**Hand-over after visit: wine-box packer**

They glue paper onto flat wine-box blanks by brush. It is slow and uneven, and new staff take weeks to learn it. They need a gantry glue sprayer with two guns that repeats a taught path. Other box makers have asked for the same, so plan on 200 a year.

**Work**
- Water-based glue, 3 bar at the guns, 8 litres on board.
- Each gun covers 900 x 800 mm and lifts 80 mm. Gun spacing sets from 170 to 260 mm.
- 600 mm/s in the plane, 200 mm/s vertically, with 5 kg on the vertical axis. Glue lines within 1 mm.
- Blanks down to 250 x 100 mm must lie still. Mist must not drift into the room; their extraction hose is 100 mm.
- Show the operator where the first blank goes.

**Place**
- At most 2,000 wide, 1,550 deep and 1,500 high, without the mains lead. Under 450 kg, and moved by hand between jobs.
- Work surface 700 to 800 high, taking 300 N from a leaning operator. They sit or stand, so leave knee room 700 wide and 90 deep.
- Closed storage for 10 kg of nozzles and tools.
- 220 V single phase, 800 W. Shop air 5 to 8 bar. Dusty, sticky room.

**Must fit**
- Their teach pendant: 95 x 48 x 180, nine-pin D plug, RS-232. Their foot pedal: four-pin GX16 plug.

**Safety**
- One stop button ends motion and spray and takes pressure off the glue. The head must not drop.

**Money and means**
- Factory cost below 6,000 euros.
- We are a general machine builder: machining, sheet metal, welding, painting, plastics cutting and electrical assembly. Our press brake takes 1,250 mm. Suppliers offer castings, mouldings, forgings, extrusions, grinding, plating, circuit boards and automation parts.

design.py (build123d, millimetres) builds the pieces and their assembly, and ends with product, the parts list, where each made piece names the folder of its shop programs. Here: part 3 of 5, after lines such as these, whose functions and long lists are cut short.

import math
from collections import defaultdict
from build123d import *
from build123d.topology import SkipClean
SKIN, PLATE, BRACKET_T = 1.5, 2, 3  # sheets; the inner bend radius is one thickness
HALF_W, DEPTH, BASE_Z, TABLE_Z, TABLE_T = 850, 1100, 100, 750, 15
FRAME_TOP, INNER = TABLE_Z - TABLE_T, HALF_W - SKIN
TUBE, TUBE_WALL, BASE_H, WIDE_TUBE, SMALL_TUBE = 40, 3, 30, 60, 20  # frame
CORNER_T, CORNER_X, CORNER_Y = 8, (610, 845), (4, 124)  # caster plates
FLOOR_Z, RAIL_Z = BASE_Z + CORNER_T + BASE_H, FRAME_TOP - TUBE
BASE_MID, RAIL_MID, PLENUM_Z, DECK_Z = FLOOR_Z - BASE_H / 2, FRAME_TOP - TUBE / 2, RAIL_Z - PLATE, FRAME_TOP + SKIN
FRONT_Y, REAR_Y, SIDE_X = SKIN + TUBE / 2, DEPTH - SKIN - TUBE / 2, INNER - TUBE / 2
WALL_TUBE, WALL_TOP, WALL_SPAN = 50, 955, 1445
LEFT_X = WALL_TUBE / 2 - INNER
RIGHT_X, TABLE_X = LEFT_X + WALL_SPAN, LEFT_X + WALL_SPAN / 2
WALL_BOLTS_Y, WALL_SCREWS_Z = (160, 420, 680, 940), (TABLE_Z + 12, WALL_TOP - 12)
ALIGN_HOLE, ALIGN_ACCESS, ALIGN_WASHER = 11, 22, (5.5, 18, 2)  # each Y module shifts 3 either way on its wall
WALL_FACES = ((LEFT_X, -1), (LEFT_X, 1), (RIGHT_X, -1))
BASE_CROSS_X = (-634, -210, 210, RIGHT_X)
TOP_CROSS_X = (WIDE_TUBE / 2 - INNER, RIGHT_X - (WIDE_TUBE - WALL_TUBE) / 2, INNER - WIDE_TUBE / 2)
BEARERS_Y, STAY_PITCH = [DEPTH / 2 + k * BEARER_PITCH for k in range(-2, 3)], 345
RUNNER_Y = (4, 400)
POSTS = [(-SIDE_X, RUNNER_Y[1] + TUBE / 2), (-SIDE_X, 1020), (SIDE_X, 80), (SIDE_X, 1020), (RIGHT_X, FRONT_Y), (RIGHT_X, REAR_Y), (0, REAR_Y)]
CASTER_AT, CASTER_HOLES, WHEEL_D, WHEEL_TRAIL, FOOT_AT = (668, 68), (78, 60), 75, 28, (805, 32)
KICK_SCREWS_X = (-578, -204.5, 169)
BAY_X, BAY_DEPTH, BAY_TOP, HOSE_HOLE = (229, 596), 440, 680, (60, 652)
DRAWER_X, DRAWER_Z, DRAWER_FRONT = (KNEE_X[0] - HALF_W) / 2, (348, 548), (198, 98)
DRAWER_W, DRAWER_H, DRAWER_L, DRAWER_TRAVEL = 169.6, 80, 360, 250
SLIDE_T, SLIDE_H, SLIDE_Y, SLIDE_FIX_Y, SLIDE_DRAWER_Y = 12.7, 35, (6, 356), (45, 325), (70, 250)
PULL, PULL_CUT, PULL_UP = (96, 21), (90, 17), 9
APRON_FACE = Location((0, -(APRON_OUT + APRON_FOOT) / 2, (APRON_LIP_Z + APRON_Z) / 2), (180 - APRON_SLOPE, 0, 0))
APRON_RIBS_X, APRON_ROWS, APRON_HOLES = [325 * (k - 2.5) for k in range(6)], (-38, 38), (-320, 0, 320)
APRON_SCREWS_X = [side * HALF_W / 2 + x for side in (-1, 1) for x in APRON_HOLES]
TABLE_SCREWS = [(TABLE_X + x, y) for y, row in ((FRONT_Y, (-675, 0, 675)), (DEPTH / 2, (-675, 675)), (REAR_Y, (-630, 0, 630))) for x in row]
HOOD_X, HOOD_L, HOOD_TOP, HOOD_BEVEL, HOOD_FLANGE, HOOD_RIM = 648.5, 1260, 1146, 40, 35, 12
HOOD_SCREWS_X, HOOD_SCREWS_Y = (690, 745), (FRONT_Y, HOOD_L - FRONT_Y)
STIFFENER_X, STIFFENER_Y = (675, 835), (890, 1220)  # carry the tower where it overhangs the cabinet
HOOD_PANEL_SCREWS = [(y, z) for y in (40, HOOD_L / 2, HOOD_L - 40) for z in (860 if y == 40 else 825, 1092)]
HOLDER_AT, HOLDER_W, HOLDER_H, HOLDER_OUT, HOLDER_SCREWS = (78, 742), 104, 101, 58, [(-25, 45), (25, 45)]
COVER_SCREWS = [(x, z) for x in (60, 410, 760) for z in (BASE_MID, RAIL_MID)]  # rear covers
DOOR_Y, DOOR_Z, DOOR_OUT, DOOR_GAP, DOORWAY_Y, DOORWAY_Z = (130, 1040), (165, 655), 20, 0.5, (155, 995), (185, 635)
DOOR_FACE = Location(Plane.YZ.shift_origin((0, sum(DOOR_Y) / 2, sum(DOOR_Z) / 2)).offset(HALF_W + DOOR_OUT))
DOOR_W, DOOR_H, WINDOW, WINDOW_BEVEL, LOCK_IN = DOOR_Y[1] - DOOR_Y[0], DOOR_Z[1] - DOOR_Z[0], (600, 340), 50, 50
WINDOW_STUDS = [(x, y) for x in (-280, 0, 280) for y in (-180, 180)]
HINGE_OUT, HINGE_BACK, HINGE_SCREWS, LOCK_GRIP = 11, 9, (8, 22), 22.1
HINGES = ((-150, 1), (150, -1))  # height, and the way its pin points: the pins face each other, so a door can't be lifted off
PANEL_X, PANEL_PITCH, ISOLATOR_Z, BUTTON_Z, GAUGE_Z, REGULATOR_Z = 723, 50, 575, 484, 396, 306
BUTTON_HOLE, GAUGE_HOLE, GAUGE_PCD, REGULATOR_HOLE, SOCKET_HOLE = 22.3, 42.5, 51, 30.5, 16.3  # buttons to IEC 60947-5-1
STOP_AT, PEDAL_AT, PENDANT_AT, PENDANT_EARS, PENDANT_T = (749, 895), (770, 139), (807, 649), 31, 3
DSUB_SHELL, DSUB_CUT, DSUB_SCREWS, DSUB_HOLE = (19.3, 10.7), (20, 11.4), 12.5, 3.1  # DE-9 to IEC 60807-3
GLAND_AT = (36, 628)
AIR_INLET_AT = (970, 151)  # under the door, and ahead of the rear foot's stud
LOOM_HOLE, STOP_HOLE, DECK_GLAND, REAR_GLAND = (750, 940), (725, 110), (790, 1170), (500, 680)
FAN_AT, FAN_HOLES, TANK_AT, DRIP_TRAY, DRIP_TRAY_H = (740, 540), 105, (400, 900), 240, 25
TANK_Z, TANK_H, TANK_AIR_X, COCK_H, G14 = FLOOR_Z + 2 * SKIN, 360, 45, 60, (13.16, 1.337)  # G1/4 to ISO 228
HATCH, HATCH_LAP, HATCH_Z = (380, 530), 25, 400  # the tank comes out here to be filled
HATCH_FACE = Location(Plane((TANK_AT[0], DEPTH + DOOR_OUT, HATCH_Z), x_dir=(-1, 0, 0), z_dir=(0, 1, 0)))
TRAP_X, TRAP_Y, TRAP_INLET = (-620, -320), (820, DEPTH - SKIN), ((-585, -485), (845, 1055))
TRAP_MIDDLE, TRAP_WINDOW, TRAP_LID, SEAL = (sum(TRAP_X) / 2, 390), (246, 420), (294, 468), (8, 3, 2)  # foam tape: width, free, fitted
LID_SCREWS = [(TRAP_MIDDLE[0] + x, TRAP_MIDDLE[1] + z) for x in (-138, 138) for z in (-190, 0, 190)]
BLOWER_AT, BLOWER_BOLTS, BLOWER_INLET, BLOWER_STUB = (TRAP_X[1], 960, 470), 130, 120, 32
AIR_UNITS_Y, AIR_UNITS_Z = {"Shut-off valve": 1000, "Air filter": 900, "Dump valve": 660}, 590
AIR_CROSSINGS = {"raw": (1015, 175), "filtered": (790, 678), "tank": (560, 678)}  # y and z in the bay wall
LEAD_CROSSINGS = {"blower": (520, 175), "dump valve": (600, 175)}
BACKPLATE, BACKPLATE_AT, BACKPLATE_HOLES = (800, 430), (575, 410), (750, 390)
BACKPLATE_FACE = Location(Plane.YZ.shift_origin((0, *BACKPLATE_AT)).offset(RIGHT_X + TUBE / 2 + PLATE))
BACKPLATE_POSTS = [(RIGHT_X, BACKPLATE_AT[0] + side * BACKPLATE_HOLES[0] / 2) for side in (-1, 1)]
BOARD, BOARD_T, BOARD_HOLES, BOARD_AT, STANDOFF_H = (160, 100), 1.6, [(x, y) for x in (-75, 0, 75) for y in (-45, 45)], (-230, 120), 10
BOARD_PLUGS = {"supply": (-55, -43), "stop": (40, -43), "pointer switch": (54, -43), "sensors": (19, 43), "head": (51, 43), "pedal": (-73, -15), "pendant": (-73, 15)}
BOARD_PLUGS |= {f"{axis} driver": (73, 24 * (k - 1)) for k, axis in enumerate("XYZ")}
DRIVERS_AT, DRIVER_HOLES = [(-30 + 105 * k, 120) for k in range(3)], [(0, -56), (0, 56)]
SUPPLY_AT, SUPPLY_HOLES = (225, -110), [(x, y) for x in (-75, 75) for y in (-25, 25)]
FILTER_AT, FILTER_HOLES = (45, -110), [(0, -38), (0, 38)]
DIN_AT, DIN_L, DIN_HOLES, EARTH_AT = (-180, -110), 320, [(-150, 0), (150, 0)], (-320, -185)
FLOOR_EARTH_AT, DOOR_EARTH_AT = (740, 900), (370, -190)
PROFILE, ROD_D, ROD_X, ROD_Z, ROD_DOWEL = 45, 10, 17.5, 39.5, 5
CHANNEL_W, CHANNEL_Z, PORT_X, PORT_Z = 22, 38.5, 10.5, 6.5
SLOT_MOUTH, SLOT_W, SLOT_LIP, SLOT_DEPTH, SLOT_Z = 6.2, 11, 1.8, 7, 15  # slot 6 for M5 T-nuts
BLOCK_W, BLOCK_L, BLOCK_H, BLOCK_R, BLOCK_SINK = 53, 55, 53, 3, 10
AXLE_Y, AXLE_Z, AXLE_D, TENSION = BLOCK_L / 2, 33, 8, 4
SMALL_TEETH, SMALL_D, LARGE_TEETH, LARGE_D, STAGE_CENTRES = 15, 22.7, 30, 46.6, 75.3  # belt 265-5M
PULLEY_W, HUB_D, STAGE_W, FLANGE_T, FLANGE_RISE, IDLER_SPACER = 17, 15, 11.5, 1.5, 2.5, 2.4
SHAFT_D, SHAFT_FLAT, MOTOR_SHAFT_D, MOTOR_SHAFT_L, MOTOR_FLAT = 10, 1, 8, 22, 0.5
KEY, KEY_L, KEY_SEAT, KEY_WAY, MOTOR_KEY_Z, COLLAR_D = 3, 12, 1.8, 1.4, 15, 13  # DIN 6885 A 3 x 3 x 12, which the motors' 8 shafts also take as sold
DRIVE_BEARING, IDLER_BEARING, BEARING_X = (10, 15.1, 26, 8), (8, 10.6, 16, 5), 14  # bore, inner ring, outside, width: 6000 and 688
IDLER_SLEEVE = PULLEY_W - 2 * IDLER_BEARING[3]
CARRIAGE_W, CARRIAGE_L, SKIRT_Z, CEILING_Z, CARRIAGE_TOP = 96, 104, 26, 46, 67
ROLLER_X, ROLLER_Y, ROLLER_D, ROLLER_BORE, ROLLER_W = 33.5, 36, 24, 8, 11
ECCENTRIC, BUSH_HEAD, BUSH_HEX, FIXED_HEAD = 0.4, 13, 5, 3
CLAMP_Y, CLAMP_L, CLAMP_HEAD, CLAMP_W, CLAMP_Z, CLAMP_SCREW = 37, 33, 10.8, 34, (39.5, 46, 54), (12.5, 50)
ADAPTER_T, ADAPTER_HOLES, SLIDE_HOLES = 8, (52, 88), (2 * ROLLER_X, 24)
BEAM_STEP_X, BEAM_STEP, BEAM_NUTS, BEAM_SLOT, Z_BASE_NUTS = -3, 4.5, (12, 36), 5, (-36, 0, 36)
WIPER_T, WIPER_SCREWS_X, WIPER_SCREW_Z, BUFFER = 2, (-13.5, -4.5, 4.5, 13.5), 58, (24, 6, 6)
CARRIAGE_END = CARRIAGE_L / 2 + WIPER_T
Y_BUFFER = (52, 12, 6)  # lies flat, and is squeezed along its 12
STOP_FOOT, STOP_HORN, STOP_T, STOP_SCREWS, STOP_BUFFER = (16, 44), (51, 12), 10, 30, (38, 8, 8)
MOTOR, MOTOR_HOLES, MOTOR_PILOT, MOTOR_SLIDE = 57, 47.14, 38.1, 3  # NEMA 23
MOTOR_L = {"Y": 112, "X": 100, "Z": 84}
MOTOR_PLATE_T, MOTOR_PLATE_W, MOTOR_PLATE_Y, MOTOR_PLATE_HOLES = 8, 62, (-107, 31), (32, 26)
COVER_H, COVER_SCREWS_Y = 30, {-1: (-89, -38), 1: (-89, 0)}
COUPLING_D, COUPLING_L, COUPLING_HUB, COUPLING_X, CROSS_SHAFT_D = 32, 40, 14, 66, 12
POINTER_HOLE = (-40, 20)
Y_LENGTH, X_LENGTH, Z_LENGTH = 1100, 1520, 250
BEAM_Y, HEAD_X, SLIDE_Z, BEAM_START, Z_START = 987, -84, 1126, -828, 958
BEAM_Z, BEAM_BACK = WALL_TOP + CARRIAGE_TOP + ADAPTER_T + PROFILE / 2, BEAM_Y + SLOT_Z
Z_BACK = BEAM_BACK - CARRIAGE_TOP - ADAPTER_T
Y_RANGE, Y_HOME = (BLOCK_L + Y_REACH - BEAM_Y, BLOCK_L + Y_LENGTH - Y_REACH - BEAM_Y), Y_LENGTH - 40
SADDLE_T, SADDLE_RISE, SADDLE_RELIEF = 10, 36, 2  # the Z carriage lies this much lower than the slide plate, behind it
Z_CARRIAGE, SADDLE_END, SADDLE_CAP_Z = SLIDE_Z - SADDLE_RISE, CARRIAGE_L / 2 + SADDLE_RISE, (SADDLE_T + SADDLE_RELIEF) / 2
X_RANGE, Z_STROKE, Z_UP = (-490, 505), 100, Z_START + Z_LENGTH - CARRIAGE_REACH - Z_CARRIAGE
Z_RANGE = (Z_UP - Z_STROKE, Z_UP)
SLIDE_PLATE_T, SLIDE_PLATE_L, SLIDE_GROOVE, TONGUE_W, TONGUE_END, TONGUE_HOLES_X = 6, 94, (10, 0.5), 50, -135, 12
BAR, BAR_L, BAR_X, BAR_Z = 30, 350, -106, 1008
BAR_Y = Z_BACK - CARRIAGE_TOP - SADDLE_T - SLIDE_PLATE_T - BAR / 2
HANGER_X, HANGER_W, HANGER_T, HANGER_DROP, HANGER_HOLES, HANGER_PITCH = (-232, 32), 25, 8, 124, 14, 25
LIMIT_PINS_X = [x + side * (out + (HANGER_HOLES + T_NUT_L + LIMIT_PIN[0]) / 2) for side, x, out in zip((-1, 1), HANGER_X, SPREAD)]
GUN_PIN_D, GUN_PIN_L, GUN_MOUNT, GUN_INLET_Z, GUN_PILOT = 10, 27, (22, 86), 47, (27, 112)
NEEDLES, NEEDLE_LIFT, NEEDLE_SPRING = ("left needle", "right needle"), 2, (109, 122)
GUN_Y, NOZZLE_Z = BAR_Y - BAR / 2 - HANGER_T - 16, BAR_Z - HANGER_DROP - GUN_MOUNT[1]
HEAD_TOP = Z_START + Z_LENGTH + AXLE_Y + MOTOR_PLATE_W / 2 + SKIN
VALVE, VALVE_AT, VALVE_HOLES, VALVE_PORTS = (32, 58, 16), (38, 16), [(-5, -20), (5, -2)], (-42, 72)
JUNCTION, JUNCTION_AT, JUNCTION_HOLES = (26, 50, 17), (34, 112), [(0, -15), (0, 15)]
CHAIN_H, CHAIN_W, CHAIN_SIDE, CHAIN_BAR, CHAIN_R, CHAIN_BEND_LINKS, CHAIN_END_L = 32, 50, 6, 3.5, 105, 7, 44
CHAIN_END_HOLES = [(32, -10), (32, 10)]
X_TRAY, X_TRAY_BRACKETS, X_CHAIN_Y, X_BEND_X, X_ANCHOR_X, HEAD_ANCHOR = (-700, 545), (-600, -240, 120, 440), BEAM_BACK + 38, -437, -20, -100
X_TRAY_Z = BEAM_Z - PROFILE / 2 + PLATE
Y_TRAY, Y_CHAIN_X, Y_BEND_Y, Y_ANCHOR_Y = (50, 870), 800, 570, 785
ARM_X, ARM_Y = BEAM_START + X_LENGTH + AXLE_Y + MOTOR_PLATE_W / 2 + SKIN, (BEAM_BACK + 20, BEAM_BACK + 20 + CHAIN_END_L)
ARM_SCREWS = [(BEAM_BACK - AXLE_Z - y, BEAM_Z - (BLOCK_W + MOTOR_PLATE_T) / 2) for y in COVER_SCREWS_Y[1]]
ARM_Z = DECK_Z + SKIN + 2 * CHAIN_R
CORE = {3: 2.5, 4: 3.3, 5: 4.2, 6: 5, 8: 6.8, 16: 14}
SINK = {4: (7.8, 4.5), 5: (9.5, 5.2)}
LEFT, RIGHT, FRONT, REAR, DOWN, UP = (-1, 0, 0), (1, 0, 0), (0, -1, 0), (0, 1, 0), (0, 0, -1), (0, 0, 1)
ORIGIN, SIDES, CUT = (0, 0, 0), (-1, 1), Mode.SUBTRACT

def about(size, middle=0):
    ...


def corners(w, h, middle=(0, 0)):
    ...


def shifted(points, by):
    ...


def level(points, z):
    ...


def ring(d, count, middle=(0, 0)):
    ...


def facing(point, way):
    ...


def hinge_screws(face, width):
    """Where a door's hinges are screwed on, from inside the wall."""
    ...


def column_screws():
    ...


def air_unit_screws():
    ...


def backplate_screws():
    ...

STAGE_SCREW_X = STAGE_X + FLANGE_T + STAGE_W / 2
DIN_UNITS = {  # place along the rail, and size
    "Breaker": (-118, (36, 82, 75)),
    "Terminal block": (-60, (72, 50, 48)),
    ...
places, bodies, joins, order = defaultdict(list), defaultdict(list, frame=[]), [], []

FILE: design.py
class Unit:
    """A subassembly. Its pieces are given in its own coordinates, in the order of assembly."""

    def __init__(self, body="frame", at=Location()):
        self.body, self.at, self.steps = body, at, []

    def point(self, *p):
        return [round(v, 3) for v in (self.at * Pos(*p)).position]

    def way(self, direction):
        return [round(v, 4) for v in (self.at * Pos(direction)).position - self.at.position]

    def add(self, piece, spot=ORIGIN, body=None):
        places[piece].append(self.at * (spot if isinstance(spot, Location) else Pos(spot)))
        bodies[body or self.body].append(f"{piece}-{len(places[piece])}")
        return bodies[body or self.body][-1]

    def step(self, names, way=None, travel=40):
        """way: the side that they come from, a list of moves, or how they are formed in place."""
        if isinstance(way, str):
            self.steps.append({"put": names, "in_place": way})
        elif isinstance(way, list):
            self.steps.append({"put": names, "path": [self.way(move) for move in way]})
        else:
            self.steps.append({"put": names, "from": self.way(way), "travel": travel} if way else {"put": names})
        return names

    def put(self, piece, spot=ORIGIN, way=None, travel=40, body=None):
        return self.step([self.add(piece, spot, body)], way, travel)[0]

    def put_all(self, piece, spots, way, travel=40, body=None):
        return self.step([self.add(piece, spot, body) for spot in spots], way, travel)

    def put_set(self, pieces, spot, way, travel=40):
        return self.step([self.add(piece, spot) for piece in pieces], way, travel)

    def fasten(self, piece, points, way, travel=30, body=None):
        return self.put_all(piece, [facing(point, way) for point in points], way, travel, body)

    def mount(self, name, unit, way=None, travel=80):
        order.append({"group": name, "steps": unit.steps})
        self.step(["@" + name], way, travel)

    def put_clinched(self, piece, spot, way, travel, insert, seats, side):
        """A sheet that comes with its nuts or studs, pressed in from that side."""
        sheet = Unit(self.body, self.at)
        name = sheet.put(piece, spot)
        join("press", name, *sheet.put_all(insert, seats, side, 30))
        self.mount(name.lower(), sheet, way, travel)
        return name


def join(how, first, *others):
    joins.extend([first, other, how] for other in others)


def frame_at(origin, x, z):
    return Location(Plane(origin, x_dir=x, z_dir=z))


QUARTERS = [(side, end) for end in (0, 1) for side in SIDES]


def quarter(point, side, end):
    return side * point[0], DEPTH - point[1] if end else point[1]


def weld_cabinet():
    """MIG welded; the skins are stitched to the tubes."""
    unit = Unit()
    front = unit.put("Base front rail", (0, FRONT_Y, BASE_MID))
    cross = unit.put_all("Base cross rail", [(x, DEPTH / 2, BASE_MID) for x in BASE_CROSS_X], UP)
    rear = unit.put("Base rear rail", (0, REAR_Y, BASE_MID), UP)
    plates = unit.put_all("Corner plate", [frame_at((0, end * DEPTH, BASE_Z + CORNER_T / 2), (side, 0, 0), (0, 0, side * (1 - 2 * end))) for side, end in QUARTERS], DOWN)
    sides = unit.put_all("Base side rail", [(side * SIDE_X, DEPTH / 2, BASE_MID) for side in SIDES], UP)
    join("weld", front, *cross, *plates[:2])
    join("weld", rear, *cross, *plates[2:])
    posts = unit.put_all("Post", level(POSTS, FLOOR_Z), UP) + unit.put_all("Backplate post", level(BACKPLATE_POSTS, FLOOR_Z), UP)
    join("weld", sides[0], *plates[::2], *posts[:2])
    join("weld", sides[1], *plates[1::2], *posts[2:4])
    join("weld", front, posts[4])
    join("weld", rear, *posts[5:7])
    join("weld", cross[-1], *posts[7:])
    floor = unit.put_clinched("Floor", (0, 0, FLOOR_Z), UP, 600, "Stud M4", [(*FLOOR_EARTH_AT, FLOOR_Z)], DOWN)
    join("weld", floor, front, rear, *sides)
    top_cross = unit.put_all("Top cross rail", [(x, DEPTH / 2, RAIL_MID) for x in TOP_CROSS_X], UP)
    top_front = unit.put("Top front rail", (0, FRONT_Y, RAIL_MID), UP, 60)
    top_rear = unit.put("Top rear rail", (0, REAR_Y, RAIL_MID), UP, 60)
    for rail, under in zip(top_cross, (posts[:2], posts[7:], posts[2:4])):
        join("weld", rail, top_front, top_rear, *under)
    join("weld", top_front, posts[4])
    join("weld", top_rear, *posts[5:7])
    bearers = unit.put_all("Table bearer", [(TABLE_X, y, FRAME_TOP - SMALL_TUBE / 2) for y in BEARERS_Y], UP)
    for bearer in bearers:
        join("weld", bearer, *top_cross[:2])
    plenum = unit.put("Plenum floor", (0, 0, PLENUM_Z), FRONT, DEPTH)
    join("weld", plenum, top_front, top_rear, *top_cross[:2])
    for bearer, y in zip(bearers, BEARERS_Y):
        for stay in unit.put_all("Plenum stay", [(TABLE_X + k * STAY_PITCH, y, RAIL_Z + SMALL_TUBE / 2) for k in (-1, 0, 1)], [(0, -60, 0), (0, 0, 60)]):
            join("weld", stay, bearer, plenum)
    join("weld", unit.put("Trap wall", ORIGIN, REAR, 320), floor, plenum)  # the trap's seams and the bay wall's foot are welded tight
    seats = [facing((x, TRAP_Y[1] - PLATE, z), FRONT) for x, z in LID_SCREWS]
    join("weld", unit.put_clinched("Trap frame", ORIGIN, REAR, 320, "Clinch nut M4", seats, FRONT), floor, plenum, "Trap wall-1")
    join("weld", unit.put("Drip tray", frame_at((*TANK_AT, FLOOR_Z + SKIN), RIGHT, DOWN), REAR, 350), floor)
    join("weld", unit.put("Bay liner", (BAY_X[0], 0, FLOOR_Z + SKIN), FRONT, 500), floor, plenum)
    seats = [facing((BAY_X[1] + SKIN, y, z), RIGHT) for y, z in air_unit_screws()]
    join("weld", unit.put_clinched("Bay wall", (BAY_X[1], 0, 0), FRONT, 1150, "Clinch nut M4", seats, RIGHT), floor, plenum, "Bay liner-1")
    left, right = about(DRAWER_W + 2 * SLIDE_T + SMALL_TUBE, DRAWER_X)
    upright = unit.put("Runner post", (right, RUNNER_Y[1] + SMALL_TUBE / 2, FLOOR_Z + SKIN), FRONT, 500)
    join("weld", posts[0], *unit.put_all("Drawer runner", [(left, 0, z) for z in DRAWER_Z], FRONT, 450))
    join("weld", upright, floor, *unit.put_all("Drawer runner", [Location((right, 0, z), (0, 180, 0)) for z in DRAWER_Z], FRONT, 450))
    join("weld", unit.put("Pedestal", ORIGIN, FRONT, 1150), sides[0], top_cross[0], top_front, front, "Drawer runner-3", "Drawer runner-4")
    column = unit.put_clinched("Control column", ORIGIN, FRONT, 1150, "Clinch nut M3", [facing((x, SKIN, z), REAR) for x, z in column_screws()], REAR)
    join("weld", column, sides[1], top_cross[2], top_front, front, "Bay liner-1", "Bay wall-1")
    join("weld", unit.put("Tower deck", (0, 0, FRAME_TOP), UP), top_front, top_rear, *top_cross[1:])
    for x in (LEFT_X, RIGHT_X):
        ends = unit.put_all("Wall post", [(x, y, FRAME_TOP) for y in about(DEPTH - WALL_TUBE, DEPTH / 2)], UP)
        join("weld", unit.put("Wall beam", (x, DEPTH / 2, WALL_TOP - WALL_TUBE / 2), UP, 60), *ends)
        join("weld", ends[0], top_front)
        join("weld", ends[1], top_rear)
    join("weld", "Tower deck-1", *ends, *unit.put_all("Deck stiffener", [(x, 0, DECK_Z + SMALL_TUBE / 2) for x in STIFFENER_X], UP))
    at = Location((Y_CHAIN_X, 0, DECK_Z), (0, 0, 90))
    studs = [at * Pos(Y_ANCHOR_Y + x, y) for x, y in CHAIN_END_HOLES]
    join("weld", "Tower deck-1", unit.put_clinched("Y tray", at, UP, 40, "Stud M3", studs, DOWN))  # spot welds
    return unit


def fit_rivet_nuts(machine):
    def set_in(host, size, points, way):
        join("crimp", host, *machine.fasten(f"Rivet nut M{size}", points, way))  # upset by the setting tool after coating

    set_in("Base front rail-1", 5, [(x, SKIN, BASE_MID) for x in KICK_SCREWS_X], FRONT)
    set_in("Top front rail-1", 5, [(x, SKIN, RAIL_MID) for x in APRON_SCREWS_X], FRONT)
    set_in("Top front rail-1", 5, [(x, FRONT_Y, FRAME_TOP) for x in HOOD_SCREWS_X], UP)
    for host, row in (("Top front rail-1", FRONT_Y), ("Table bearer-3", DEPTH / 2), ("Top rear rail-1", REAR_Y)):
        set_in(host, 5, [(x, y, FRAME_TOP) for x, y in TABLE_SCREWS if y == row], UP)
    for host, row in (("Base rear rail-1", BASE_MID), ("Top rear rail-1", RAIL_MID)):
        set_in(host, 4, [(side * x, DEPTH - SKIN, z) for side in SIDES for x, z in COVER_SCREWS if z == row], REAR)
    for k, (x, y) in enumerate(BACKPLATE_POSTS, 1):
        set_in(f"Backplate post-{k}", 5, [(x + TUBE / 2, y, z) for z in about(BACKPLATE_HOLES[1], BACKPLATE_AT[1])], RIGHT)
    for x, side in WALL_FACES:
        for k, y in enumerate(about(DEPTH - WALL_TUBE, DEPTH / 2), 1 if x == LEFT_X else 3):
            set_in(f"Wall post-{k}", 4, [(x + side * WALL_TUBE / 2, y, z) for z in WALL_SCREWS_Z], (side, 0, 0))
    for side in SIDES:
        for k, z in enumerate(DRAWER_Z, 2 + side):
            set_in(f"Drawer runner-{k}", 4, [(DRAWER_X + side * (DRAWER_W / 2 + SLIDE_T), y, z) for y in SLIDE_FIX_Y], (-side, 0, 0))


def fit_casters(unit):
    for (side, end), swivel, lift in zip(QUARTERS, (140, 136, 200, 160), (20, 40, 20, 20)):
        seat = Pos(*quarter(CASTER_AT, side, end), BASE_Z)
        fork = seat * Rot(0, 0, swivel)
        wheel = fork * facing((0, -WHEEL_TRAIL, WHEEL_D / 2 - BASE_Z), RIGHT)
        unit.step([unit.add("Caster plate", seat), unit.add("Caster fork", fork), unit.add("Caster wheel", wheel)], DOWN)
        for y in about(CASTER_HOLES[1]):
            unit.put_all("Cap screw M6x10", [seat * facing((x, y, -3), DOWN) for x in about(CASTER_HOLES[0])], [(0, 0, -12), (0, 3 * y, 0)])
        foot = Unit(at=Pos(*quarter(FOOT_AT, side, end), 0))
        foot.put("Levelling foot", (0, 0, lift))
        foot.put("Lock nut M16", (0, 0, BASE_Z - 8), UP, 90)
        unit.mount(f"foot {len(places['Levelling foot'])}", foot, DOWN)


def build_carriage(body, at, fixed_side):
    unit = Unit(body, at)
    unit.put("Carriage")
    for side, bush, off, head, screw in (
        (fixed_side, "Fixed bush", 0, FIXED_HEAD, "Cap screw M5x25"),
        (-fixed_side, "Roller bush", ECCENTRIC, BUSH_HEAD, "Cap screw M5x35"),
    ):
        pins = [(side * ROLLER_X, end * ROLLER_Y) for end in SIDES]
        centres = [Location((x, y - math.copysign(off, y), ROD_Z), (0, 0, 0 if y > 0 else 180)) for x, y in pins]
        unit.put_all("Washer M5", level(pins, CEILING_Z - 1), DOWN)
        unit.put_all("Roller", centres, DOWN)
        unit.put_all(bush, [centre * Pos(0, 0, -ROLLER_W / 2) for centre in centres], DOWN)
        unit.fasten(screw, level(pins, ROD_Z - ROLLER_W / 2 - head), DOWN, 40)
    return unit


def clamp_belt(module, rider, carriage_y):
    """With the idler slack, each end of the belt is laid in its clamp beside the carriage, and the two are slid in together."""
    for turned in (0, 180):
        end = Unit(rider, module.at * Location((0, carriage_y, 0), (0, 0, turned)))
        end.steps = module.steps
        end.put("Belt clamp", (0, CLAMP_Y, 0), REAR, CLAMP_L + CARRIAGE_END - CLAMP_Y)
        end.fasten("Cap screw M4x20", [(x, CLAMP_Y + CLAMP_HEAD, CLAMP_SCREW[1]) for x in about(2 * CLAMP_SCREW[0])], REAR)  # their heads back the wiper at the buffer
        end.put("Wiper", (0, CARRIAGE_END - WIPER_T / 2, 0), UP)
        end.fasten("Button screw M3x8", [(x, CARRIAGE_END, WIPER_SCREW_Z) for x in WIPER_SCREWS_X], REAR)


def key_pulley(unit, pulley, d, at, screw_z, screw_length, body):
    """Slides a pulley over its key from above, and sets its screw on the flat of a shaft of that size."""
    flat = d / 2 - (SHAFT_FLAT if d == SHAFT_D else MOTOR_FLAT)
    unit.put(pulley, at, UP, 80, body)
    unit.put(f"Set screw M4x{screw_length}", at * facing((0, -flat - screw_length, screw_z), FRONT), -Plane(at).y_dir, body=body)


def build_drive_end(name, body, at, shaft_piece, turning):
    axle = frame_at((0, AXLE_Y, AXLE_Z), FRONT, RIGHT)
    spindle, unit = Unit(turning, at * axle), Unit(body, at)
    shaft = spindle.put(shaft_piece)
    spindle.put("Key", (SHAFT_D / 2 - KEY_SEAT, 0, 0), RIGHT)
    key_pulley(spindle, "Drive pulley", SHAFT_D, Location(), 0, 5, turning)
    for side in SIDES:
        seat = facing((0, 0, side * BEARING_X), (0, 0, side))
        _, inner = spindle.step([spindle.add("Drive bearing outer", seat, body), spindle.add("Drive bearing inner", seat)], (0, 0, side), 60)
        join("press", shaft, inner)
    unit.put("Drive block")
    unit.mount(f"{name} spindle", spindle, RIGHT, 100)
    unit.put("Circlip", axle * Pos(0, 0, BEARING_X + DRIVE_BEARING[3]), RIGHT, 60)
    return unit


def build_idler_end(name, body, at, head_side):
    axle = frame_at((0, -AXLE_Y, AXLE_Z), FRONT, (head_side, 0, 0))
    wheel, unit = Unit(f"{name} idler", at * axle), Unit(body, at)
    pulley = wheel.put("Idler pulley")
    for side in SIDES:
        seat = facing((0, 0, side * IDLER_SLEEVE / 2), (0, 0, side))
        if side > 0:
            wheel.put("Idler sleeve", (0, 0, -IDLER_SLEEVE / 2), UP, body=body)
        outer, _ = wheel.step([wheel.add("Idler bearing outer", seat), wheel.add("Idler bearing inner", seat, body)], (0, 0, side))
        join("press", pulley, outer)
    unit.put("Idler block")
    unit.mount(f"{name} idler", wheel, REAR)
    unit.put_all("Idler spacer", [axle * facing((0, 0, side * PULLEY_W / 2), (0, 0, side)) for side in SIDES], REAR, 60)
    unit.put("Idler axle", axle, (head_side, 0, 0), 70)
    unit.fasten("Cap screw M4x30", [(side * ROD_X, SINK[4][1] - BLOCK_L, AXLE_Z) for side in SIDES], FRONT, 50)
    return unit

def fit_motor(unit, axis, length):
    stage = Unit(unit.body, unit.at * frame_at((BLOCK_W / 2, length + AXLE_Y, AXLE_Z), REAR, RIGHT))
    stage.steps, shaft, rotor = unit.steps, f"{axis} shaft", f"{axis} rotor"
    motor, belt = Pos(0, -STAGE_CENTRES), STAGE_SCREW_X - BLOCK_W / 2
    stage.put("Motor plate", ORIGIN, UP)
    stage.fasten("Cap screw M4x10", level(corners(*MOTOR_PLATE_HOLES), MOTOR_PLATE_T - SINK[4][1]), UP)
    stage.step([stage.add(f"{axis} motor", motor), stage.add(f"{axis} rotor", motor * Rot(0, 0, 180), rotor)], DOWN, 100)
    bolts = corners(MOTOR_HOLES, MOTOR_HOLES, (0, -STAGE_CENTRES))
    stage.fasten("Cap screw M4x20", level(bolts, -5), DOWN, MOTOR_L[axis] + 20)
    stage.fasten("Washer M4", level(bolts, MOTOR_PLATE_T), UP)
    stage.fasten("Lock nut M4", level(bolts, MOTOR_PLATE_T + 0.8), UP)
    stage.put("Key", frame_at((KEY_SEAT - SHAFT_D / 2, 0, belt), LEFT, UP), LEFT, body=shaft)
    stage.put("Key", motor * frame_at((KEY_SEAT - MOTOR_SHAFT_D / 2, 0, MOTOR_KEY_Z), LEFT, UP), LEFT, body=rotor)
    key_pulley(stage, "Large pulley", SHAFT_D, frame_at((0, 0, belt - STAGE_W / 2), LEFT, UP), STAGE_W / 2, 12, shaft)
    key_pulley(stage, "Motor pulley", MOTOR_SHAFT_D, motor * frame_at((0, 0, belt + STAGE_W / 2), LEFT, DOWN), STAGE_W / 2, 5, rotor)
    stage.put("Short belt", (0, 0, belt), "wound")
    stage.put("Belt cover", (0, 0, COVER_H), UP)
    for side in SIDES if axis == "Y" else (-1,):  # the chain arm and the head bracket share the other pair
        stage.fasten("Button screw M4x8", [(side * (MOTOR_PLATE_W / 2 + SKIN), y, MOTOR_PLATE_T / 2) for y in COVER_SCREWS_Y[side]], (side, 0, 0))


def slot(side, y):
    """A place on a module's base slot (side 0) or on one of its side slots."""
    return frame_at((side * PROFILE / 2, y, SLOT_Z), (0, 0, -side), (side, 0, 0)) if side else frame_at((0, y, 0), LEFT, DOWN)


def build_module(name, axis, base, rider, at, length, carriage_y, shaft_piece, nuts, stops=(None, None), sensor=None, head_side=1):
    """stops: the travel at which an end stop, in place of an end block, meets the carriage."""
    unit = Unit(base, at)
    body = unit.put(f"{axis} body")
    # the extrusion's lips are rolled onto the rods
    join("crimp", body, *unit.put_all(f"{axis} rod", [(side * ROD_X, 0, ROD_Z) for side in SIDES], FRONT, length + 20))
    horns = {end: carriage_y + travel + end * (CARRIAGE_END + STOP_BUFFER[2] + STOP_HORN[1] / 2) for end, travel in zip(SIDES, stops) if travel}
    in_view = [(1, y) for middle in horns.values() for y in about(STOP_SCREWS, middle)] + ([sensor] if sensor else [])
    for side, y in sorted(nuts + in_view, key=lambda nut: -nut[1]):
        unit.put("T-nut" if (side, y) in in_view else "Sprung T-nut", slot(side, y), FRONT, y + 20)
    unit.mount(f"{name} carriage", build_carriage(rider, at * Pos(0, carriage_y), sensor[0] if sensor else 1), FRONT, carriage_y + 80)
    unit.mount(f"{name} drive end", build_drive_end(name, base, at * Pos(0, length), shaft_piece, f"{axis} shaft"), REAR)
    unit.mount(f"{name} idler end", build_idler_end(name, base, at, head_side), FRONT)
    for end, y in zip(SIDES, (0, length)):
        unit.fasten("Cap screw M5x55", [(side * PORT_X, y + end * (BLOCK_L - BLOCK_SINK), PORT_Z) for side in SIDES], (0, end, 0), 80)
    unit.put(f"{axis} belt", frame_at((0, length + AXLE_Y, AXLE_Z), DOWN, RIGHT), "threaded")
    clamp_belt(unit, rider, carriage_y)
    for end, y in zip(SIDES, (0, length)):
        if end in horns:
            stop = unit.put("End stop", frame_at((PROFILE / 2, horns[end], SLOT_Z), UP, RIGHT), RIGHT)
            unit.fasten("Cap screw M5x10", [(PROFILE / 2 + STOP_T - SINK[5][1], along, SLOT_Z) for along in about(STOP_SCREWS, horns[end])], RIGHT)
            pad = (PROFILE / 2 + STOP_T - STOP_BUFFER[1] / 2 - 0.5, horns[end] - end * STOP_HORN[1] / 2, CEILING_Z)
            join("glue", stop, unit.put("Stop buffer", frame_at(pad, UP, (0, -end, 0)), RIGHT))
        else:
            seat = f"{'Drive' if end > 0 else 'Idler'} block-{len(places['Drive block'])}"
            if axis == "Y":
                join("glue", seat, unit.put("Y buffer", (0, y - end * Y_BUFFER[1] / 2, BLOCK_H - Y_BUFFER[2]), UP, 70))
            else:
                join("glue", seat, unit.put("Buffer", frame_at((0, y, BLOCK_H - BUFFER[1] / 2), RIGHT, (0, -end, 0)), UP, 70))
    if sensor:
        side, y = sensor
        unit.put("Home sensor", slot(side, y), (side, 0, 0))
        unit.fasten("Button screw M5x20", [(side * (PROFILE / 2 + 15), y, SLOT_Z)], (side, 0, 0))
        fit_motor(unit, axis, length)
    return unit


def fit_coupling(unit, x, side):
    at = Pos(x, BLOCK_L + Y_LENGTH + AXLE_Y, WALL_TOP + AXLE_Z)
    hubs = [at * frame_at(ORIGIN, UP, (side, 0, 0)), at * frame_at(ORIGIN, REAR, (-side, 0, 0))]
    parts = [unit.add(piece, spot, "Y shaft") for piece, spot in zip(("Coupling hub 10", "Coupling hub 12", "Coupling spider"), hubs + hubs)]
    unit.step(parts, LEFT, 60)
    for hub, way in zip(hubs, (UP, REAR)):
        unit.put("Cap screw M4x12", hub * facing((5, 10.5, COUPLING_L / 2 - 7), RIGHT), way, body="Y shaft")
    join("clamp", parts[0], "Right Y shaft-1" if side > 0 else "Left Y shaft-1")
    join("clamp", parts[1], "Cross shaft-1")


def build_gun_carrier():
    unit, behind, ahead = Unit("slide"), BAR_Y + BAR / 2, BAR_Y - BAR / 2
    unit.put("Gun bar", (BAR_X, BAR_Y, BAR_Z))
    plate_xs, hanger_xs = about(2 * TONGUE_HOLES_X, HEAD_X), [x for middle in HANGER_X for x in about(HANGER_HOLES, middle)]
    for xs, y, way in ((plate_xs, behind, REAR), (hanger_xs, ahead, FRONT)):
        for x in xs:
            unit.put("T-nut", frame_at((x, y, BAR_Z), UP, way), RIGHT, BAR_L)
    join("press", "Gun bar-1", *unit.fasten("Limit pin", [(x, BAR_Y - CORE[8] / 2, BAR_Z) for x in LIMIT_PINS_X], FRONT))
    unit.put("Slide plate", frame_at((HEAD_X, behind + SLIDE_PLATE_T, SLIDE_Z), RIGHT, FRONT), REAR)
    unit.fasten("Button screw M5x12", [(x, behind + SLIDE_PLATE_T, BAR_Z) for x in plate_xs], REAR)
    unit.put_all("Hanger", [frame_at((x, ahead, BAR_Z), RIGHT, FRONT) for x in HANGER_X], FRONT)
    unit.fasten("Button screw M5x14", [(x, ahead - HANGER_T, BAR_Z) for x in hanger_xs], FRONT)
    unit.put_all("Gun pin", [frame_at((x, ahead - HANGER_T, BAR_Z - HANGER_DROP), RIGHT, FRONT) for x in HANGER_X], FRONT)
    unit.fasten("Button screw M5x16", [(x, ahead, BAR_Z - HANGER_DROP) for x in HANGER_X], REAR)
    for x, needle in zip(HANGER_X, NEEDLES):
        gun = Pos(x - GUN_MOUNT[0], GUN_Y, NOZZLE_Z)
        case = [unit.add(piece, gun) for piece in ("Gun body", "Air cap", "Gun cylinder", "Gun knob")]
        unit.step(case + [unit.add("Gun needle", gun, needle), unit.add("Needle spring", gun * Pos(0, 0, NEEDLE_SPRING[0]))], FRONT)
        unit.put("Cap screw M5x20", gun * facing((GUN_MOUNT[0] + GUN_PIN_D / 2 + 19.98, 0, GUN_MOUNT[1]), RIGHT), RIGHT)
        unit.put("Glue elbow", gun * frame_at((16, 0, GUN_INLET_Z), UP, RIGHT), RIGHT)
        unit.put("Pilot fitting", gun * Pos(GUN_PILOT[0], 0, GUN_PILOT[1]), UP)
    return unit


def fit_gantry(machine):
    y_nuts = [(0, y - BLOCK_L) for y in WALL_BOLTS_Y]
    right = build_module("right Y", "Y", "frame", "beam", Pos(RIGHT_X, BLOCK_L, WALL_TOP), Y_LENGTH, BEAM_Y - BLOCK_L, "Right Y shaft", y_nuts, sensor=(-1, Y_HOME), head_side=-1)
    left = build_module("left Y", "Y", "frame", "beam", Pos(LEFT_X, BLOCK_L, WALL_TOP), Y_LENGTH, BEAM_Y - BLOCK_L, "Left Y shaft", y_nuts)
    machine.mount("right Y module", right, UP, 150)
    fit_coupling(machine, RIGHT_X - COUPLING_X, 1)
    machine.put("Cross shaft", (TABLE_X, BLOCK_L + Y_LENGTH + AXLE_Y, WALL_TOP + AXLE_Z), LEFT, 60, "Y shaft")
    fit_coupling(machine, LEFT_X + COUPLING_X, -1)
    machine.mount("left Y module", left, LEFT, 150)
    # the right module is the datum; the left one is set parallel to it with a gauge bar. Foil shims level both, and are left off
    bolts = [(x, y) for x in (LEFT_X, RIGHT_X) for y in WALL_BOLTS_Y]
    machine.fasten("Wide washer", level(bolts, WALL_TOP - TUBE_WALL), DOWN, 70)
    machine.fasten("Cap screw M5x10", level(bolts, WALL_TOP - TUBE_WALL - ALIGN_WASHER[2]), DOWN, 70)

    head_y, plate_z = HEAD_X - BEAM_START, WALL_TOP + CARRIAGE_TOP
    under = [x - side * nut for side, x in zip(SIDES, (LEFT_X, RIGHT_X)) for nut in BEAM_NUTS]
    x_nuts = [(1, x - BEAM_START) for x in under] + [(0, x - BEAM_START) for x in X_TRAY_BRACKETS]
    beam = build_module("X", "X", "beam", "head", frame_at((BEAM_START, BEAM_BACK, BEAM_Z), DOWN, FRONT), X_LENGTH, head_y, "Drive shaft", x_nuts, X_RANGE, (1, head_y + X_RANGE[1] + 20), -1)
    on_beam = Unit("beam")
    on_beam.steps = beam.steps
    on_beam.put_all("Beam plate", [Pos(LEFT_X, BEAM_Y, plate_z), Location((RIGHT_X, BEAM_Y, plate_z), (0, 0, 180))], DOWN)
    on_beam.fasten("Cap screw M5x8", [(x, BEAM_Y, plate_z + SINK[5][1]) for x in under], DOWN)
    channel = Unit("beam")
    join("press", channel.put("X tray", (0, X_CHAIN_Y, X_TRAY_Z)), *channel.put_all("Stud M3", level(shifted(CHAIN_END_HOLES, (X_ANCHOR_X, X_CHAIN_Y)), X_TRAY_Z), DOWN))
    join("weld", "X tray-1", *channel.put_all("Tray bracket", [(x, BEAM_BACK, BEAM_Z) for x in X_TRAY_BRACKETS], DOWN, 60))  # spot welds
    on_beam.mount("X tray", channel, REAR)
    on_beam.fasten("Button screw M5x8", [(x, BEAM_BACK + PLATE, BEAM_Z) for x in X_TRAY_BRACKETS], REAR, 90)
    machine.mount("beam", beam, UP, 150)
    for side, middle in zip(SIDES, (LEFT_X, RIGHT_X)):
        for piece, out, high in (("Button screw M5x12", side, ADAPTER_T - BEAM_STEP), ("Button screw M5x16", -side, ADAPTER_T)):
            machine.fasten(piece, [(middle + out * ADAPTER_HOLES[0] / 2, y, plate_z + high) for y in about(ADAPTER_HOLES[1], BEAM_Y)], UP, 70, "beam")

    z_nuts = [(0, BEAM_Z + z - Z_START) for z in Z_BASE_NUTS]
    head = build_module("Z", "Z", "head", "slide", frame_at((HEAD_X, Z_BACK, Z_START), RIGHT, FRONT), Z_LENGTH, Z_CARRIAGE - Z_START, "Drive shaft", z_nuts, (Z_RANGE[0], None), (1, Z_LENGTH - 46))
    head.put_set(("Pointer arm", "Laser pointer"), (-BLOCK_W / 2, *POINTER_HOLE), LEFT)
    on_head = Unit("head", Pos(HEAD_X, Z_BACK, 0))
    on_head.steps, chain_y = head.steps, X_CHAIN_Y - Z_BACK
    on_head.put("Z base plate", frame_at((0, ADAPTER_T, BEAM_Z), DOWN, FRONT), REAR)
    on_head.fasten("Cap screw M5x8", [(0, ADAPTER_T - SINK[5][1], BEAM_Z + z) for z in Z_BASE_NUTS], REAR)
    on_head.put("Head bracket", (0, 0, HEAD_TOP), UP)
    on_head.fasten("Cap screw M4x10", [((BLOCK_W + MOTOR_PLATE_T) / 2, -AXLE_Z - y, HEAD_TOP + BRACKET_T) for y in COVER_SCREWS_Y[1]], UP)
    for k in range(2):
        on_head.put("Solenoid valve", (*VALVE_AT, HEAD_TOP + BRACKET_T + k * VALVE[2]), UP)
    on_head.fasten("Cap screw M3x35", level(shifted(VALVE_HOLES, VALVE_AT), HEAD_TOP + BRACKET_T + 2 * VALVE[2]), UP, 50)
    on_head.put("Junction box", (*JUNCTION_AT, HEAD_TOP + BRACKET_T), UP)
    on_head.fasten("Cap screw M3x20", level(shifted(JUNCTION_HOLES, JUNCTION_AT), HEAD_TOP + BRACKET_T + JUNCTION[2]), UP)
    on_head.put("Chain end", frame_at((HEAD_ANCHOR, chain_y, HEAD_TOP), RIGHT, DOWN), DOWN)
    on_head.fasten("Button screw M3x8", level(shifted(CHAIN_END_HOLES, (HEAD_ANCHOR, chain_y)), HEAD_TOP - CHAIN_BAR), DOWN)
    machine.mount("Z unit", head, FRONT, 220)
    for side in SIDES:
        seats = [facing((HEAD_X + side * ADAPTER_HOLES[1] / 2, Z_BACK, z), FRONT) for z in about(ADAPTER_HOLES[0], BEAM_Z)]
        machine.put_all("Button screw M5x16", seats, [(0, -20, 0), (side * 60, 0, 0)], body="head")
    saddle = Unit("slide", frame_at((HEAD_X, Z_BACK - CARRIAGE_TOP, Z_CARRIAGE), RIGHT, FRONT))
    saddle.steps = machine.steps
    saddle.put("Saddle", ORIGIN, UP)
    saddle.fasten("Cap screw M5x12", level(corners(*SLIDE_HOLES), SADDLE_T - SINK[5][1]), UP)
    saddle.put("Saddle cap", (0, SADDLE_END, 0), UP)
    saddle.fasten("Button screw M3x8", [(x, SADDLE_END + WIPER_T, SADDLE_CAP_Z) for x in WIPER_SCREWS_X], REAR)
    machine.mount("gun carrier", build_gun_carrier(), FRONT)
    machine.fasten("Button screw M5x14", [(x, BAR_Y + BAR / 2, z) for x, z in corners(*SLIDE_HOLES, (HEAD_X, SLIDE_Z))], FRONT, 60, "slide")
    return {"right Y": right, "left Y": left, "X": beam, "Z": head}


X_BEND_Z, Y_BEND_Z = (z + SKIN + CHAIN_H / 2 + CHAIN_R for z in (X_TRAY_Z, DECK_Z))
AIR_SPLIT = frame_at((HEAD_X - 68, Z_BACK + 5, HEAD_TOP + 17), UP, RIGHT)
GLUE_SPLIT = Location((20, 930, 1166), (0, 124, 0))
FILTER_SPLIT, MAINS_PLUG = frame_at((774, 825, 400), RIGHT, DOWN), frame_at((780, 1200, 18), REAR, LEFT)


def fit_chains(unit):
    along_y = Rot(0, 0, 90)
    unit.put("Chain arm", ORIGIN, RIGHT, 150, "beam")
    unit.fasten("Cap screw M4x10", [(ARM_X + BRACKET_T, y, z) for y, z in ARM_SCREWS], RIGHT, 100, "beam")
    for body, at, fastener in (
        ("frame", Pos(Y_CHAIN_X, Y_ANCHOR_Y, DECK_Z + SKIN) * along_y, "Nut M3"),
        ("beam", Pos(Y_CHAIN_X, ARM_Y[0], ARM_Z) * along_y, "Button screw M3x8"),
        ("beam", Pos(X_ANCHOR_X, X_CHAIN_Y, X_TRAY_Z + SKIN), "Nut M3"),
    ):
        unit.put("Chain end", at, UP, 50, body)
        unit.put_all(fastener, [at * Pos(x, y, CHAIN_BAR) for x, y in CHAIN_END_HOLES], UP, 50, body)
    unit.put("Chain bend", Pos(Y_CHAIN_X, Y_BEND_Y, Y_BEND_Z) * along_y, UP, 60, "Y chain")
    unit.put("Chain bend", (X_BEND_X, X_CHAIN_Y, X_BEND_Z), UP, 60, "X chain")
    unit.put("Air splitter", AIR_SPLIT, UP, 40, "head")
    unit.put("Glue splitter", GLUE_SPLIT, FRONT, 60, "head")


def fit_earth(unit, point, way):
    """On a stud of its own, masked from the coat."""
    for piece, high in (("Earth lug", 0), ("Toothed washer", 1), ("Nut M4", 1.5)):
        unit.fasten(piece, [Vector(point) + Vector(way) * high], way)


def build_backplate():
    unit = Unit(at=BACKPLATE_FACE)
    join("press", unit.put("Backplate"), *unit.put_all("Standoff", level(shifted(BOARD_HOLES, BOARD_AT), -PLATE), DOWN))
    join("press", "Backplate-1", *unit.fasten("Clinch nut M4", level(backplate_screws(), -PLATE), DOWN), unit.put("Stud M4", (*EARTH_AT, -PLATE), DOWN))
    unit.put("Controller board", (*BOARD_AT, STANDOFF_H - PLATE), UP)
    unit.fasten("Button screw M3x6", level(shifted(BOARD_HOLES, BOARD_AT), STANDOFF_H - PLATE + BOARD_T), UP)
    unit.put("Motor supply", (*SUPPLY_AT, 0), UP)
    unit.fasten("Button screw M4x6", level(shifted(SUPPLY_HOLES, SUPPLY_AT), -PLATE), DOWN)
    for piece, spots, holes, foot in (
        ("Stepper driver", DRIVERS_AT, DRIVER_HOLES, 4),
        ("Mains filter", [FILTER_AT], FILTER_HOLES, 1),
        ("DIN rail", [DIN_AT], DIN_HOLES, 1),
    ):
        unit.put_all(piece, level(spots, 0), UP, 60)
        unit.fasten("Button screw M4x8", [p for at in spots for p in level(shifted(holes, at), foot)], UP, 60)
    for piece, (x, _) in DIN_UNITS.items():
        join("snap", "DIN rail-1", unit.put(piece, (DIN_AT[0] + x, DIN_AT[1], 0), UP, 110))
    fit_earth(unit, (*EARTH_AT, 0), UP)
    return unit


def fit_suction(machine):
    """Drops fall from the plenum into the tray, the filter takes the mist, and the blower stands beside them in the dry."""
    x, y, z = BLOWER_AT
    blower = machine.put("Blower", frame_at(BLOWER_AT, UP, LEFT), [(BLOWER_STUB + 4, 0, 0), (0, 400, 0)])
    machine.put_all("Cap screw M6x10", [facing((x - PLATE, *bolt), LEFT) for bolt in corners(BLOWER_BOLTS, BLOWER_BOLTS, (y, z))], [(-60, 0, 0), (0, 300, 0)])
    join("rests", machine.put("Drip tray", frame_at((TRAP_MIDDLE[0], y, FLOOR_Z + SKIN), RIGHT, DOWN), [(0, 0, 60), (0, 300, 0)]), "Floor-1")
    join("clamp", machine.put("Mist filter", facing((x - BLOWER_STUB + 25, y, z), LEFT), [(-60, 0, 0), (0, 300, 0)]), blower)


def fit_wet_side(machine):
    """Tank and air service stand behind the hatch; each line crosses the bay wall in a sealed fitting."""
    wall = BAY_X[1]
    for piece, crossings in (("Bulkhead fitting", AIR_CROSSINGS), ("Cord gland", LEAD_CROSSINGS)):
        for y, z in crossings.values():
            machine.put(piece, frame_at((wall, y, z), REAR, LEFT), [(-60, 0, 0), (0, DEPTH, 0)])
            machine.put("Panel nut M16", frame_at((wall + SKIN, y, z), REAR, RIGHT), [(80, 0, 0), (0, DEPTH, 0)])
    for piece, y in AIR_UNITS_Y.items():
        machine.put(piece, frame_at((wall, y, AIR_UNITS_Z), FRONT, LEFT), [(-100, 0, 0), (0, DEPTH, 0)])
    machine.fasten("Button screw M4x6", [(wall - PLATE, y, z) for y, z in air_unit_screws()], LEFT)
    machine.fasten("Cord gland", [(*DECK_GLAND, FRAME_TOP)], DOWN)
    machine.fasten("Panel nut M16", [(*DECK_GLAND, DECK_Z)], UP)
    tank = Unit(at=Pos(*TANK_AT, TANK_Z))
    join("rests", tank.put("Glue tank"), "Drip tray-1")
    tank.put("Glue cock", (0, 0, TANK_H), UP)
    machine.mount("tank", tank, [(0, 0, DRIP_TRAY_H + 5), (0, 500, 0)])


def fit_controls(machine):
    def through(pieces, point, way, nut, nut_way):
        at = frame_at(point, RIGHT if way == FRONT else REAR, way)
        machine.put_set(pieces, at, way, 60)
        machine.put(nut, at * facing((0, 0, -SKIN), DOWN), nut_way)

    left, right = about(2 * PANEL_PITCH, PANEL_X)
    through(["Cord gland"], (HALF_W, *GLAND_AT), RIGHT, "Panel nut M16", [(-80, 0, 0), (0, DEPTH, 0)])
    through(["Air inlet"], (HALF_W, *AIR_INLET_AT), RIGHT, "Panel nut M16", [(-80, 0, 0), (0, DEPTH, 0)])
    through(["Pedal socket"], (PEDAL_AT[0], 0, PEDAL_AT[1]), FRONT, "Panel nut M16", [(0, 25, 0), (0, 0, 80), (0, DEPTH, 0)])
    for x, parts in ((left, ("Button body", "Start cap")), (PANEL_X, ("Switch body", "Green cap")), (right, ("Switch body", "Red cap"))):
        through(parts, (x, 0, BUTTON_Z), FRONT, "Panel nut M22", [(0, DEPTH, 0)])
    panel = Unit(at=Location(Plane.XZ))
    panel.steps = machine.steps
    panel.put_set(("Isolator plate", "Isolator knob"), (PANEL_X, ISOLATOR_Z, 0), UP)
    panel.put("Isolator body", (PANEL_X, ISOLATOR_Z, 0), DOWN)
    for x in (left, right):
        panel.put_set(("Gauge case", "Gauge dial"), (x, GAUGE_Z, 0), UP, 60)
        panel.fasten("Button screw M3x6", level(ring(GAUGE_PCD, 3, (x, GAUGE_Z)), 1.5), UP)
        panel.put_set(("Regulator body", "Regulator knob"), (x, REGULATOR_Z, 0), DOWN, 60)
        panel.put("Regulator nut", (x, REGULATOR_Z, 0), UP, 60)
    socket = Unit(at=panel.at * Pos(*PENDANT_AT))
    socket.put("Socket plate")
    socket.put("Pendant socket", (0, 0, PENDANT_T), UP)
    socket.fasten("Jack post", [(side * DSUB_SCREWS, 0, PENDANT_T + 1) for side in SIDES], UP)
    socket.fasten("Nut M3", [(side * DSUB_SCREWS, 0, 0) for side in SIDES], DOWN)
    panel.mount("pendant socket", socket, UP)
    panel.fasten("Button screw M3x6", [(x, PENDANT_AT[1], PENDANT_T) for x in about(2 * PENDANT_EARS, PENDANT_AT[0])], UP)
    machine.put("Loom grommet", facing((*LOOM_HOLE, DECK_Z), DOWN), UP)
    machine.put("Grommet", facing((*STOP_HOLE, DECK_Z), DOWN), UP)
    machine.put("Grommet", facing((BAY_X[1], *HOSE_HOLE), RIGHT), LEFT)


def fit_drawers(machine):
    for body, z in zip(("lower drawer", "upper drawer"), DRAWER_Z):
        for side in SIDES:
            back = DRAWER_X + side * (DRAWER_W / 2 + SLIDE_T)
            at = Location((back, 0, z), (0, 90 + 90 * side, 0))
            machine.step([machine.add("Slide channel", at), machine.add("Slide runner", at, body)], FRONT, 400)
            machine.fasten("Button screw M4x12", [(back - side * 1.2, y, z) for y in SLIDE_FIX_Y], (-side, 0, 0))
        drawer = Unit(body, Pos(DRAWER_X, 0, z))
        box, front = drawer.put("Drawer box"), drawer.put("Drawer front", ORIGIN, FRONT)
        join("weld", box, front)  # TIG
        join("snap", front, drawer.put("Drawer pull", frame_at((0, 0, PULL_UP), RIGHT, FRONT), FRONT))
        machine.mount(body, drawer, FRONT, 400)
        for side in SIDES:
            machine.fasten("Button screw M4x8", [(DRAWER_X + side * (DRAWER_W / 2 - SKIN), y, z) for y in SLIDE_DRAWER_Y], (-side, 0, 0), body=body)


def fit_front(machine):
    knee = Unit()
    join("weld", knee.put("Knee panel"), knee.put("Kick strip", ORIGIN, FRONT, 130))  # spot welds
    machine.mount("knee panel", knee, FRONT, 150)
    machine.fasten("Button screw M5x12", [(x, 0, BASE_MID) for x in KICK_SCREWS_X], FRONT)
    apron = Unit()
    halves = [apron.put("Apron half", (-HALF_W / 2, 0, 0)), apron.put("Apron half", (HALF_W / 2, 0, 0), RIGHT)]
    join("weld", *halves)  # TIG
    for side, half in zip(SIDES, halves):
        for x in APRON_RIBS_X[3:]:
            seats = [APRON_FACE * facing((side * x, y, -SKIN - PLATE), DOWN) for y in APRON_ROWS]
            join("weld", half, apron.put_clinched("Apron rib", (side * x, 0, 0), (side, 0, 0), HALF_W, "Clinch nut M4", seats, -Plane(APRON_FACE).z_dir))
        join("weld", half, apron.put("Apron end", (side * (HALF_W - SKIN / 2), 0, 0), (side, 0, 0)))
    machine.mount("apron", apron, FRONT)
    machine.fasten("Button screw M5x14", [(x, -SKIN, RAIL_MID) for x in APRON_SCREWS_X], FRONT, 140)
    slope = Unit(at=APRON_FACE)
    slope.steps = machine.steps
    slope.put("Apron strip", ORIGIN, UP, 20)
    slope.fasten("Button screw M4x6", [(x, y, 0) for x in APRON_RIBS_X for y in APRON_ROWS], UP, 15)


def hang_door(wall, door, width):
    lock, x, out = f"{door.body} lock", LOCK_IN - width / 2, Vector(door.way(UP))
    door.step([door.add("Lock barrel", (x, 0, 0)), door.add("Lock plug", (x, 0, 0), lock)], UP)
    door.fasten("Panel nut M16", [(x, 0, -SKIN)], DOWN)
    door.put("Lock cam", (x, 0, -LOCK_GRIP), DOWN, body=lock)
    door.fasten("Button screw M4x8", [(x, 0, -LOCK_GRIP - PLATE)], DOWN, body=lock)
    for up, way in HINGES:
        pin, along = (width / 2 + HINGE_BACK, up, HINGE_OUT - DOOR_OUT), (0, way, 0)
        door.step([door.add("Hinge leaf", frame_at(pin, (0, 0, way), along)), door.add("Hinge base", frame_at(pin, UP, along), "frame")], RIGHT)
    door.fasten("Button screw M4x6", [(width / 2 - SKIN, up + way * z, HINGE_OUT - DOOR_OUT) for up, way in HINGES for z in HINGE_SCREWS], LEFT)
    wall.mount(door.body, door, [Vector(door.way(RIGHT)) * 16, out * 80])
    wall.fasten("Button screw M4x8", hinge_screws(door.at, width), -out)


def fit_covers(machine):
    for x, side in WALL_FACES:
        face = x + side * (WALL_TUBE / 2 + SKIN)
        machine.put("Wall panel", (face - side * SKIN / 2, 0, TABLE_Z), [(side * 12, 0, 0), (0, 0, 4), (side * 40, 0, 0)])
        machine.fasten("Button screw M4x12", [(face, y, z) for y in about(DEPTH - WALL_TUBE, DEPTH / 2) for z in WALL_SCREWS_Z], (side, 0, 0))
    hood, seats = Unit(), [facing((HALF_W - PLATE, y, z), LEFT) for y, z in HOOD_PANEL_SCREWS + shifted(HOLDER_SCREWS, HOLDER_AT)]
    shell, cheek = hood.put("Hood"), hood.put_clinched("Hood side", (HALF_W, 0, 0), RIGHT, 40, "Clinch nut M4", seats, LEFT)
    join("weld", shell, cheek, hood.put("Hood rim", (HOOD_X, 0, 0), LEFT))  # TIG, ground flush
    machine.mount("hood", hood, RIGHT, 250)
    for piece, y in zip(("Button screw M5x14", "Button screw M5x8"), HOOD_SCREWS_Y):
        machine.fasten(piece, [(x, y, DECK_Z + SKIN) for x in HOOD_SCREWS_X], UP)
    machine.fasten("Nut M5", [(x, HOOD_SCREWS_Y[1], FRAME_TOP) for x in HOOD_SCREWS_X], DOWN)
    stop = frame_at((STOP_AT[0], 0, STOP_AT[1]), RIGHT, FRONT)
    machine.put_set(("Stop body", "Stop mushroom"), stop, FRONT, 60)
    machine.put("Panel nut M22", stop * facing((0, 0, -SKIN), DOWN), REAR, 50)
    machine.put("Hood panel", (HALF_W, 0, 0), RIGHT)
    machine.put("Pendant holder", (HALF_W, *HOLDER_AT), RIGHT)
    machine.fasten("Button screw M4x6", [(HALF_W + SKIN, y, z) for y, z in HOOD_PANEL_SCREWS + shifted(HOLDER_SCREWS, HOLDER_AT)], RIGHT, 70)

    door = Unit("door", DOOR_FACE)
    join("press", door.put("Door"), *door.put_all("Stud M4", [facing((x, y, 0), DOWN) for x, y in WINDOW_STUDS + [DOOR_EARTH_AT]], UP))
    door.put("Window", (0, 0, -SKIN), DOWN)
    door.fasten("Washer M4", level(WINDOW_STUDS, -SKIN - 3), DOWN)
    door.fasten("Nut M4", level(WINDOW_STUDS, -SKIN - 3.8), DOWN)
    fit_earth(door, (*DOOR_EARTH_AT, -SKIN), DOWN)
    hang_door(machine, door, DOOR_W)

    cover = Unit()
    cover.put("Right rear cover", (0, DEPTH, 0))
    cover.put("Cabinet fan", frame_at((FAN_AT[0], DEPTH - SKIN, FAN_AT[1]), RIGHT, FRONT), FRONT)
    cover.fasten("Button screw M4x8", [(x, DEPTH, z) for x, z in corners(FAN_HOLES, FAN_HOLES, FAN_AT)], REAR)
    cover.fasten("Cord gland", [(REAR_GLAND[0], DEPTH, REAR_GLAND[1])], REAR)
    cover.fasten("Panel nut M16", [(REAR_GLAND[0], DEPTH - SKIN, REAR_GLAND[1])], FRONT)
    hatch = Unit("hatch", HATCH_FACE)
    hatch.put("Tank hatch")
    hang_door(cover, hatch, HATCH[0])
    machine.mount("right rear cover", cover, [(0, 35, 0), (0, 0, -35), (0, 200, 0)])
    machine.put("Left rear cover", (0, DEPTH, 0), REAR, 60)
    machine.fasten("Button screw M4x12", [(side * x, DEPTH, z) for side in SIDES for x, z in COVER_SCREWS], REAR)
    join("glue", "Trap frame-1", machine.put("Lid seal", (0, TRAP_Y[1], 0), REAR))
    machine.put("Trap lid", (0, TRAP_Y[1] + SEAL[2], 0), REAR)
    machine.fasten("Button screw M4x12", [(x, TRAP_Y[1] + SEAL[2] + PLATE, z) for x, z in LID_SCREWS], REAR)


def build_machine():
    machine = Unit()
    machine.mount("cabinet", weld_cabinet())
    fit_rivet_nuts(machine)
    fit_casters(machine)
    fit_suction(machine)
    fit_wet_side(machine)
    fit_controls(machine)
    fit_earth(machine, (*FLOOR_EARTH_AT, FLOOR_Z + SKIN), UP)
    machine.mount("backplate", build_backplate(), RIGHT, 260)
    machine.fasten("Button screw M5x12", [(BACKPLATE_FACE * Pos(x, y)).position for x, y in corners(*BACKPLATE_HOLES)], RIGHT, 240)
    machine.put("Supply splitter", FILTER_SPLIT, RIGHT, 120)
    machine.put("Mains plug", MAINS_PLUG, REAR, 80)
    fit_drawers(machine)
    machine.put("Table", (0, 0, TABLE_Z), UP, 250)
    machine.fasten("Button screw M5x25", level(TABLE_SCREWS, TABLE_Z), UP)
    fit_front(machine)
    modules = fit_gantry(machine)
    fit_chains(machine)
    fit_covers(machine)
    order.extend(machine.steps)
    return modules


# ================================================================ cables and tubes
BLACK, GREY, CLEAR_TUBE, BLUE_TUBE, EARTH = "black rubber", "grey plastic", "#d9dad6 plastic", "#2f7fe0 plastic", "#7db31f plastic"


def laid(body, points, radius=25):
    """Straight runs between points, with a bend of that radius at each corner; two bends share a run, and an end run has one."""
    points = [Vector(p) for p in points]
    ways = [(b - a).normalized() for a, b in zip(points, points[1:])]
    rooms = [(b - a).length * (0.8 if k in (0, len(ways) - 1) else 0.49) for k, (a, b) in enumerate(zip(points, points[1:]))]
    marks = [(points[0], ways[0])]
    for corner, before, after, a, b in zip(points[1:], rooms, rooms[1:], ways, ways[1:]):
        back = min(radius * math.tan(math.radians(a.get_angle(b) / 2)), before, after)
        marks += [(corner - a * back, a), (corner + b * back, b)]
    return [[body, list(p), list(way)] for p, way in marks + [(points[-1], ways[-1])]]


def hung(first_way, last_way, **legs):
    """A free curve through the points that each body carries."""
    marks = [(body, Vector(p)) for body, points in legs.items() for p in points]
    ways = [Vector(first_way), *((c - b).normalized() + (b - a).normalized() for (_, a), (_, b), (_, c) in zip(marks, marks[1:], marks[2:])), Vector(last_way)]
    return [[body, list(p), list(way.normalized())] for (body, p), way in zip(marks, ways)]


def round_bend(body, centre, run, tier=0):
    centre, run, up = Vector(centre), Vector(run), Vector(UP)
    turns = [math.radians(a) for a in range(0, 181, 45)]
    return [[body, list(centre - (run * math.sin(a) + up * math.cos(a)) * (CHAIN_R - 1 - tier)), list(up * math.sin(a) - run * math.cos(a))] for a in turns]


def cable(d, finish, *legs):
    return {"d": d, "finish": finish, "through": [mark for leg in legs for mark in leg]}


def on_plate(at, x=0, y=0, z=20):
    return tuple((BACKPLATE_FACE * Pos(at[0] + x, at[1] + y, z)).position)

def board_plug(name, out=60):
    """A lead's last run, down into one of the board's plugs."""
    return [on_plate(BOARD_AT, *BOARD_PLUGS[name], z) for z in (out, STANDOFF_H + 8)]


def din_terminal(piece, side, x=0, out=0):
    """A terminal on the top (side 1) or bottom of a unit on the DIN rail, or a point out from it."""
    along, (_, height, _) = DIN_UNITS[piece]
    return on_plate(DIN_AT, along + x, side * (out or height / 2))
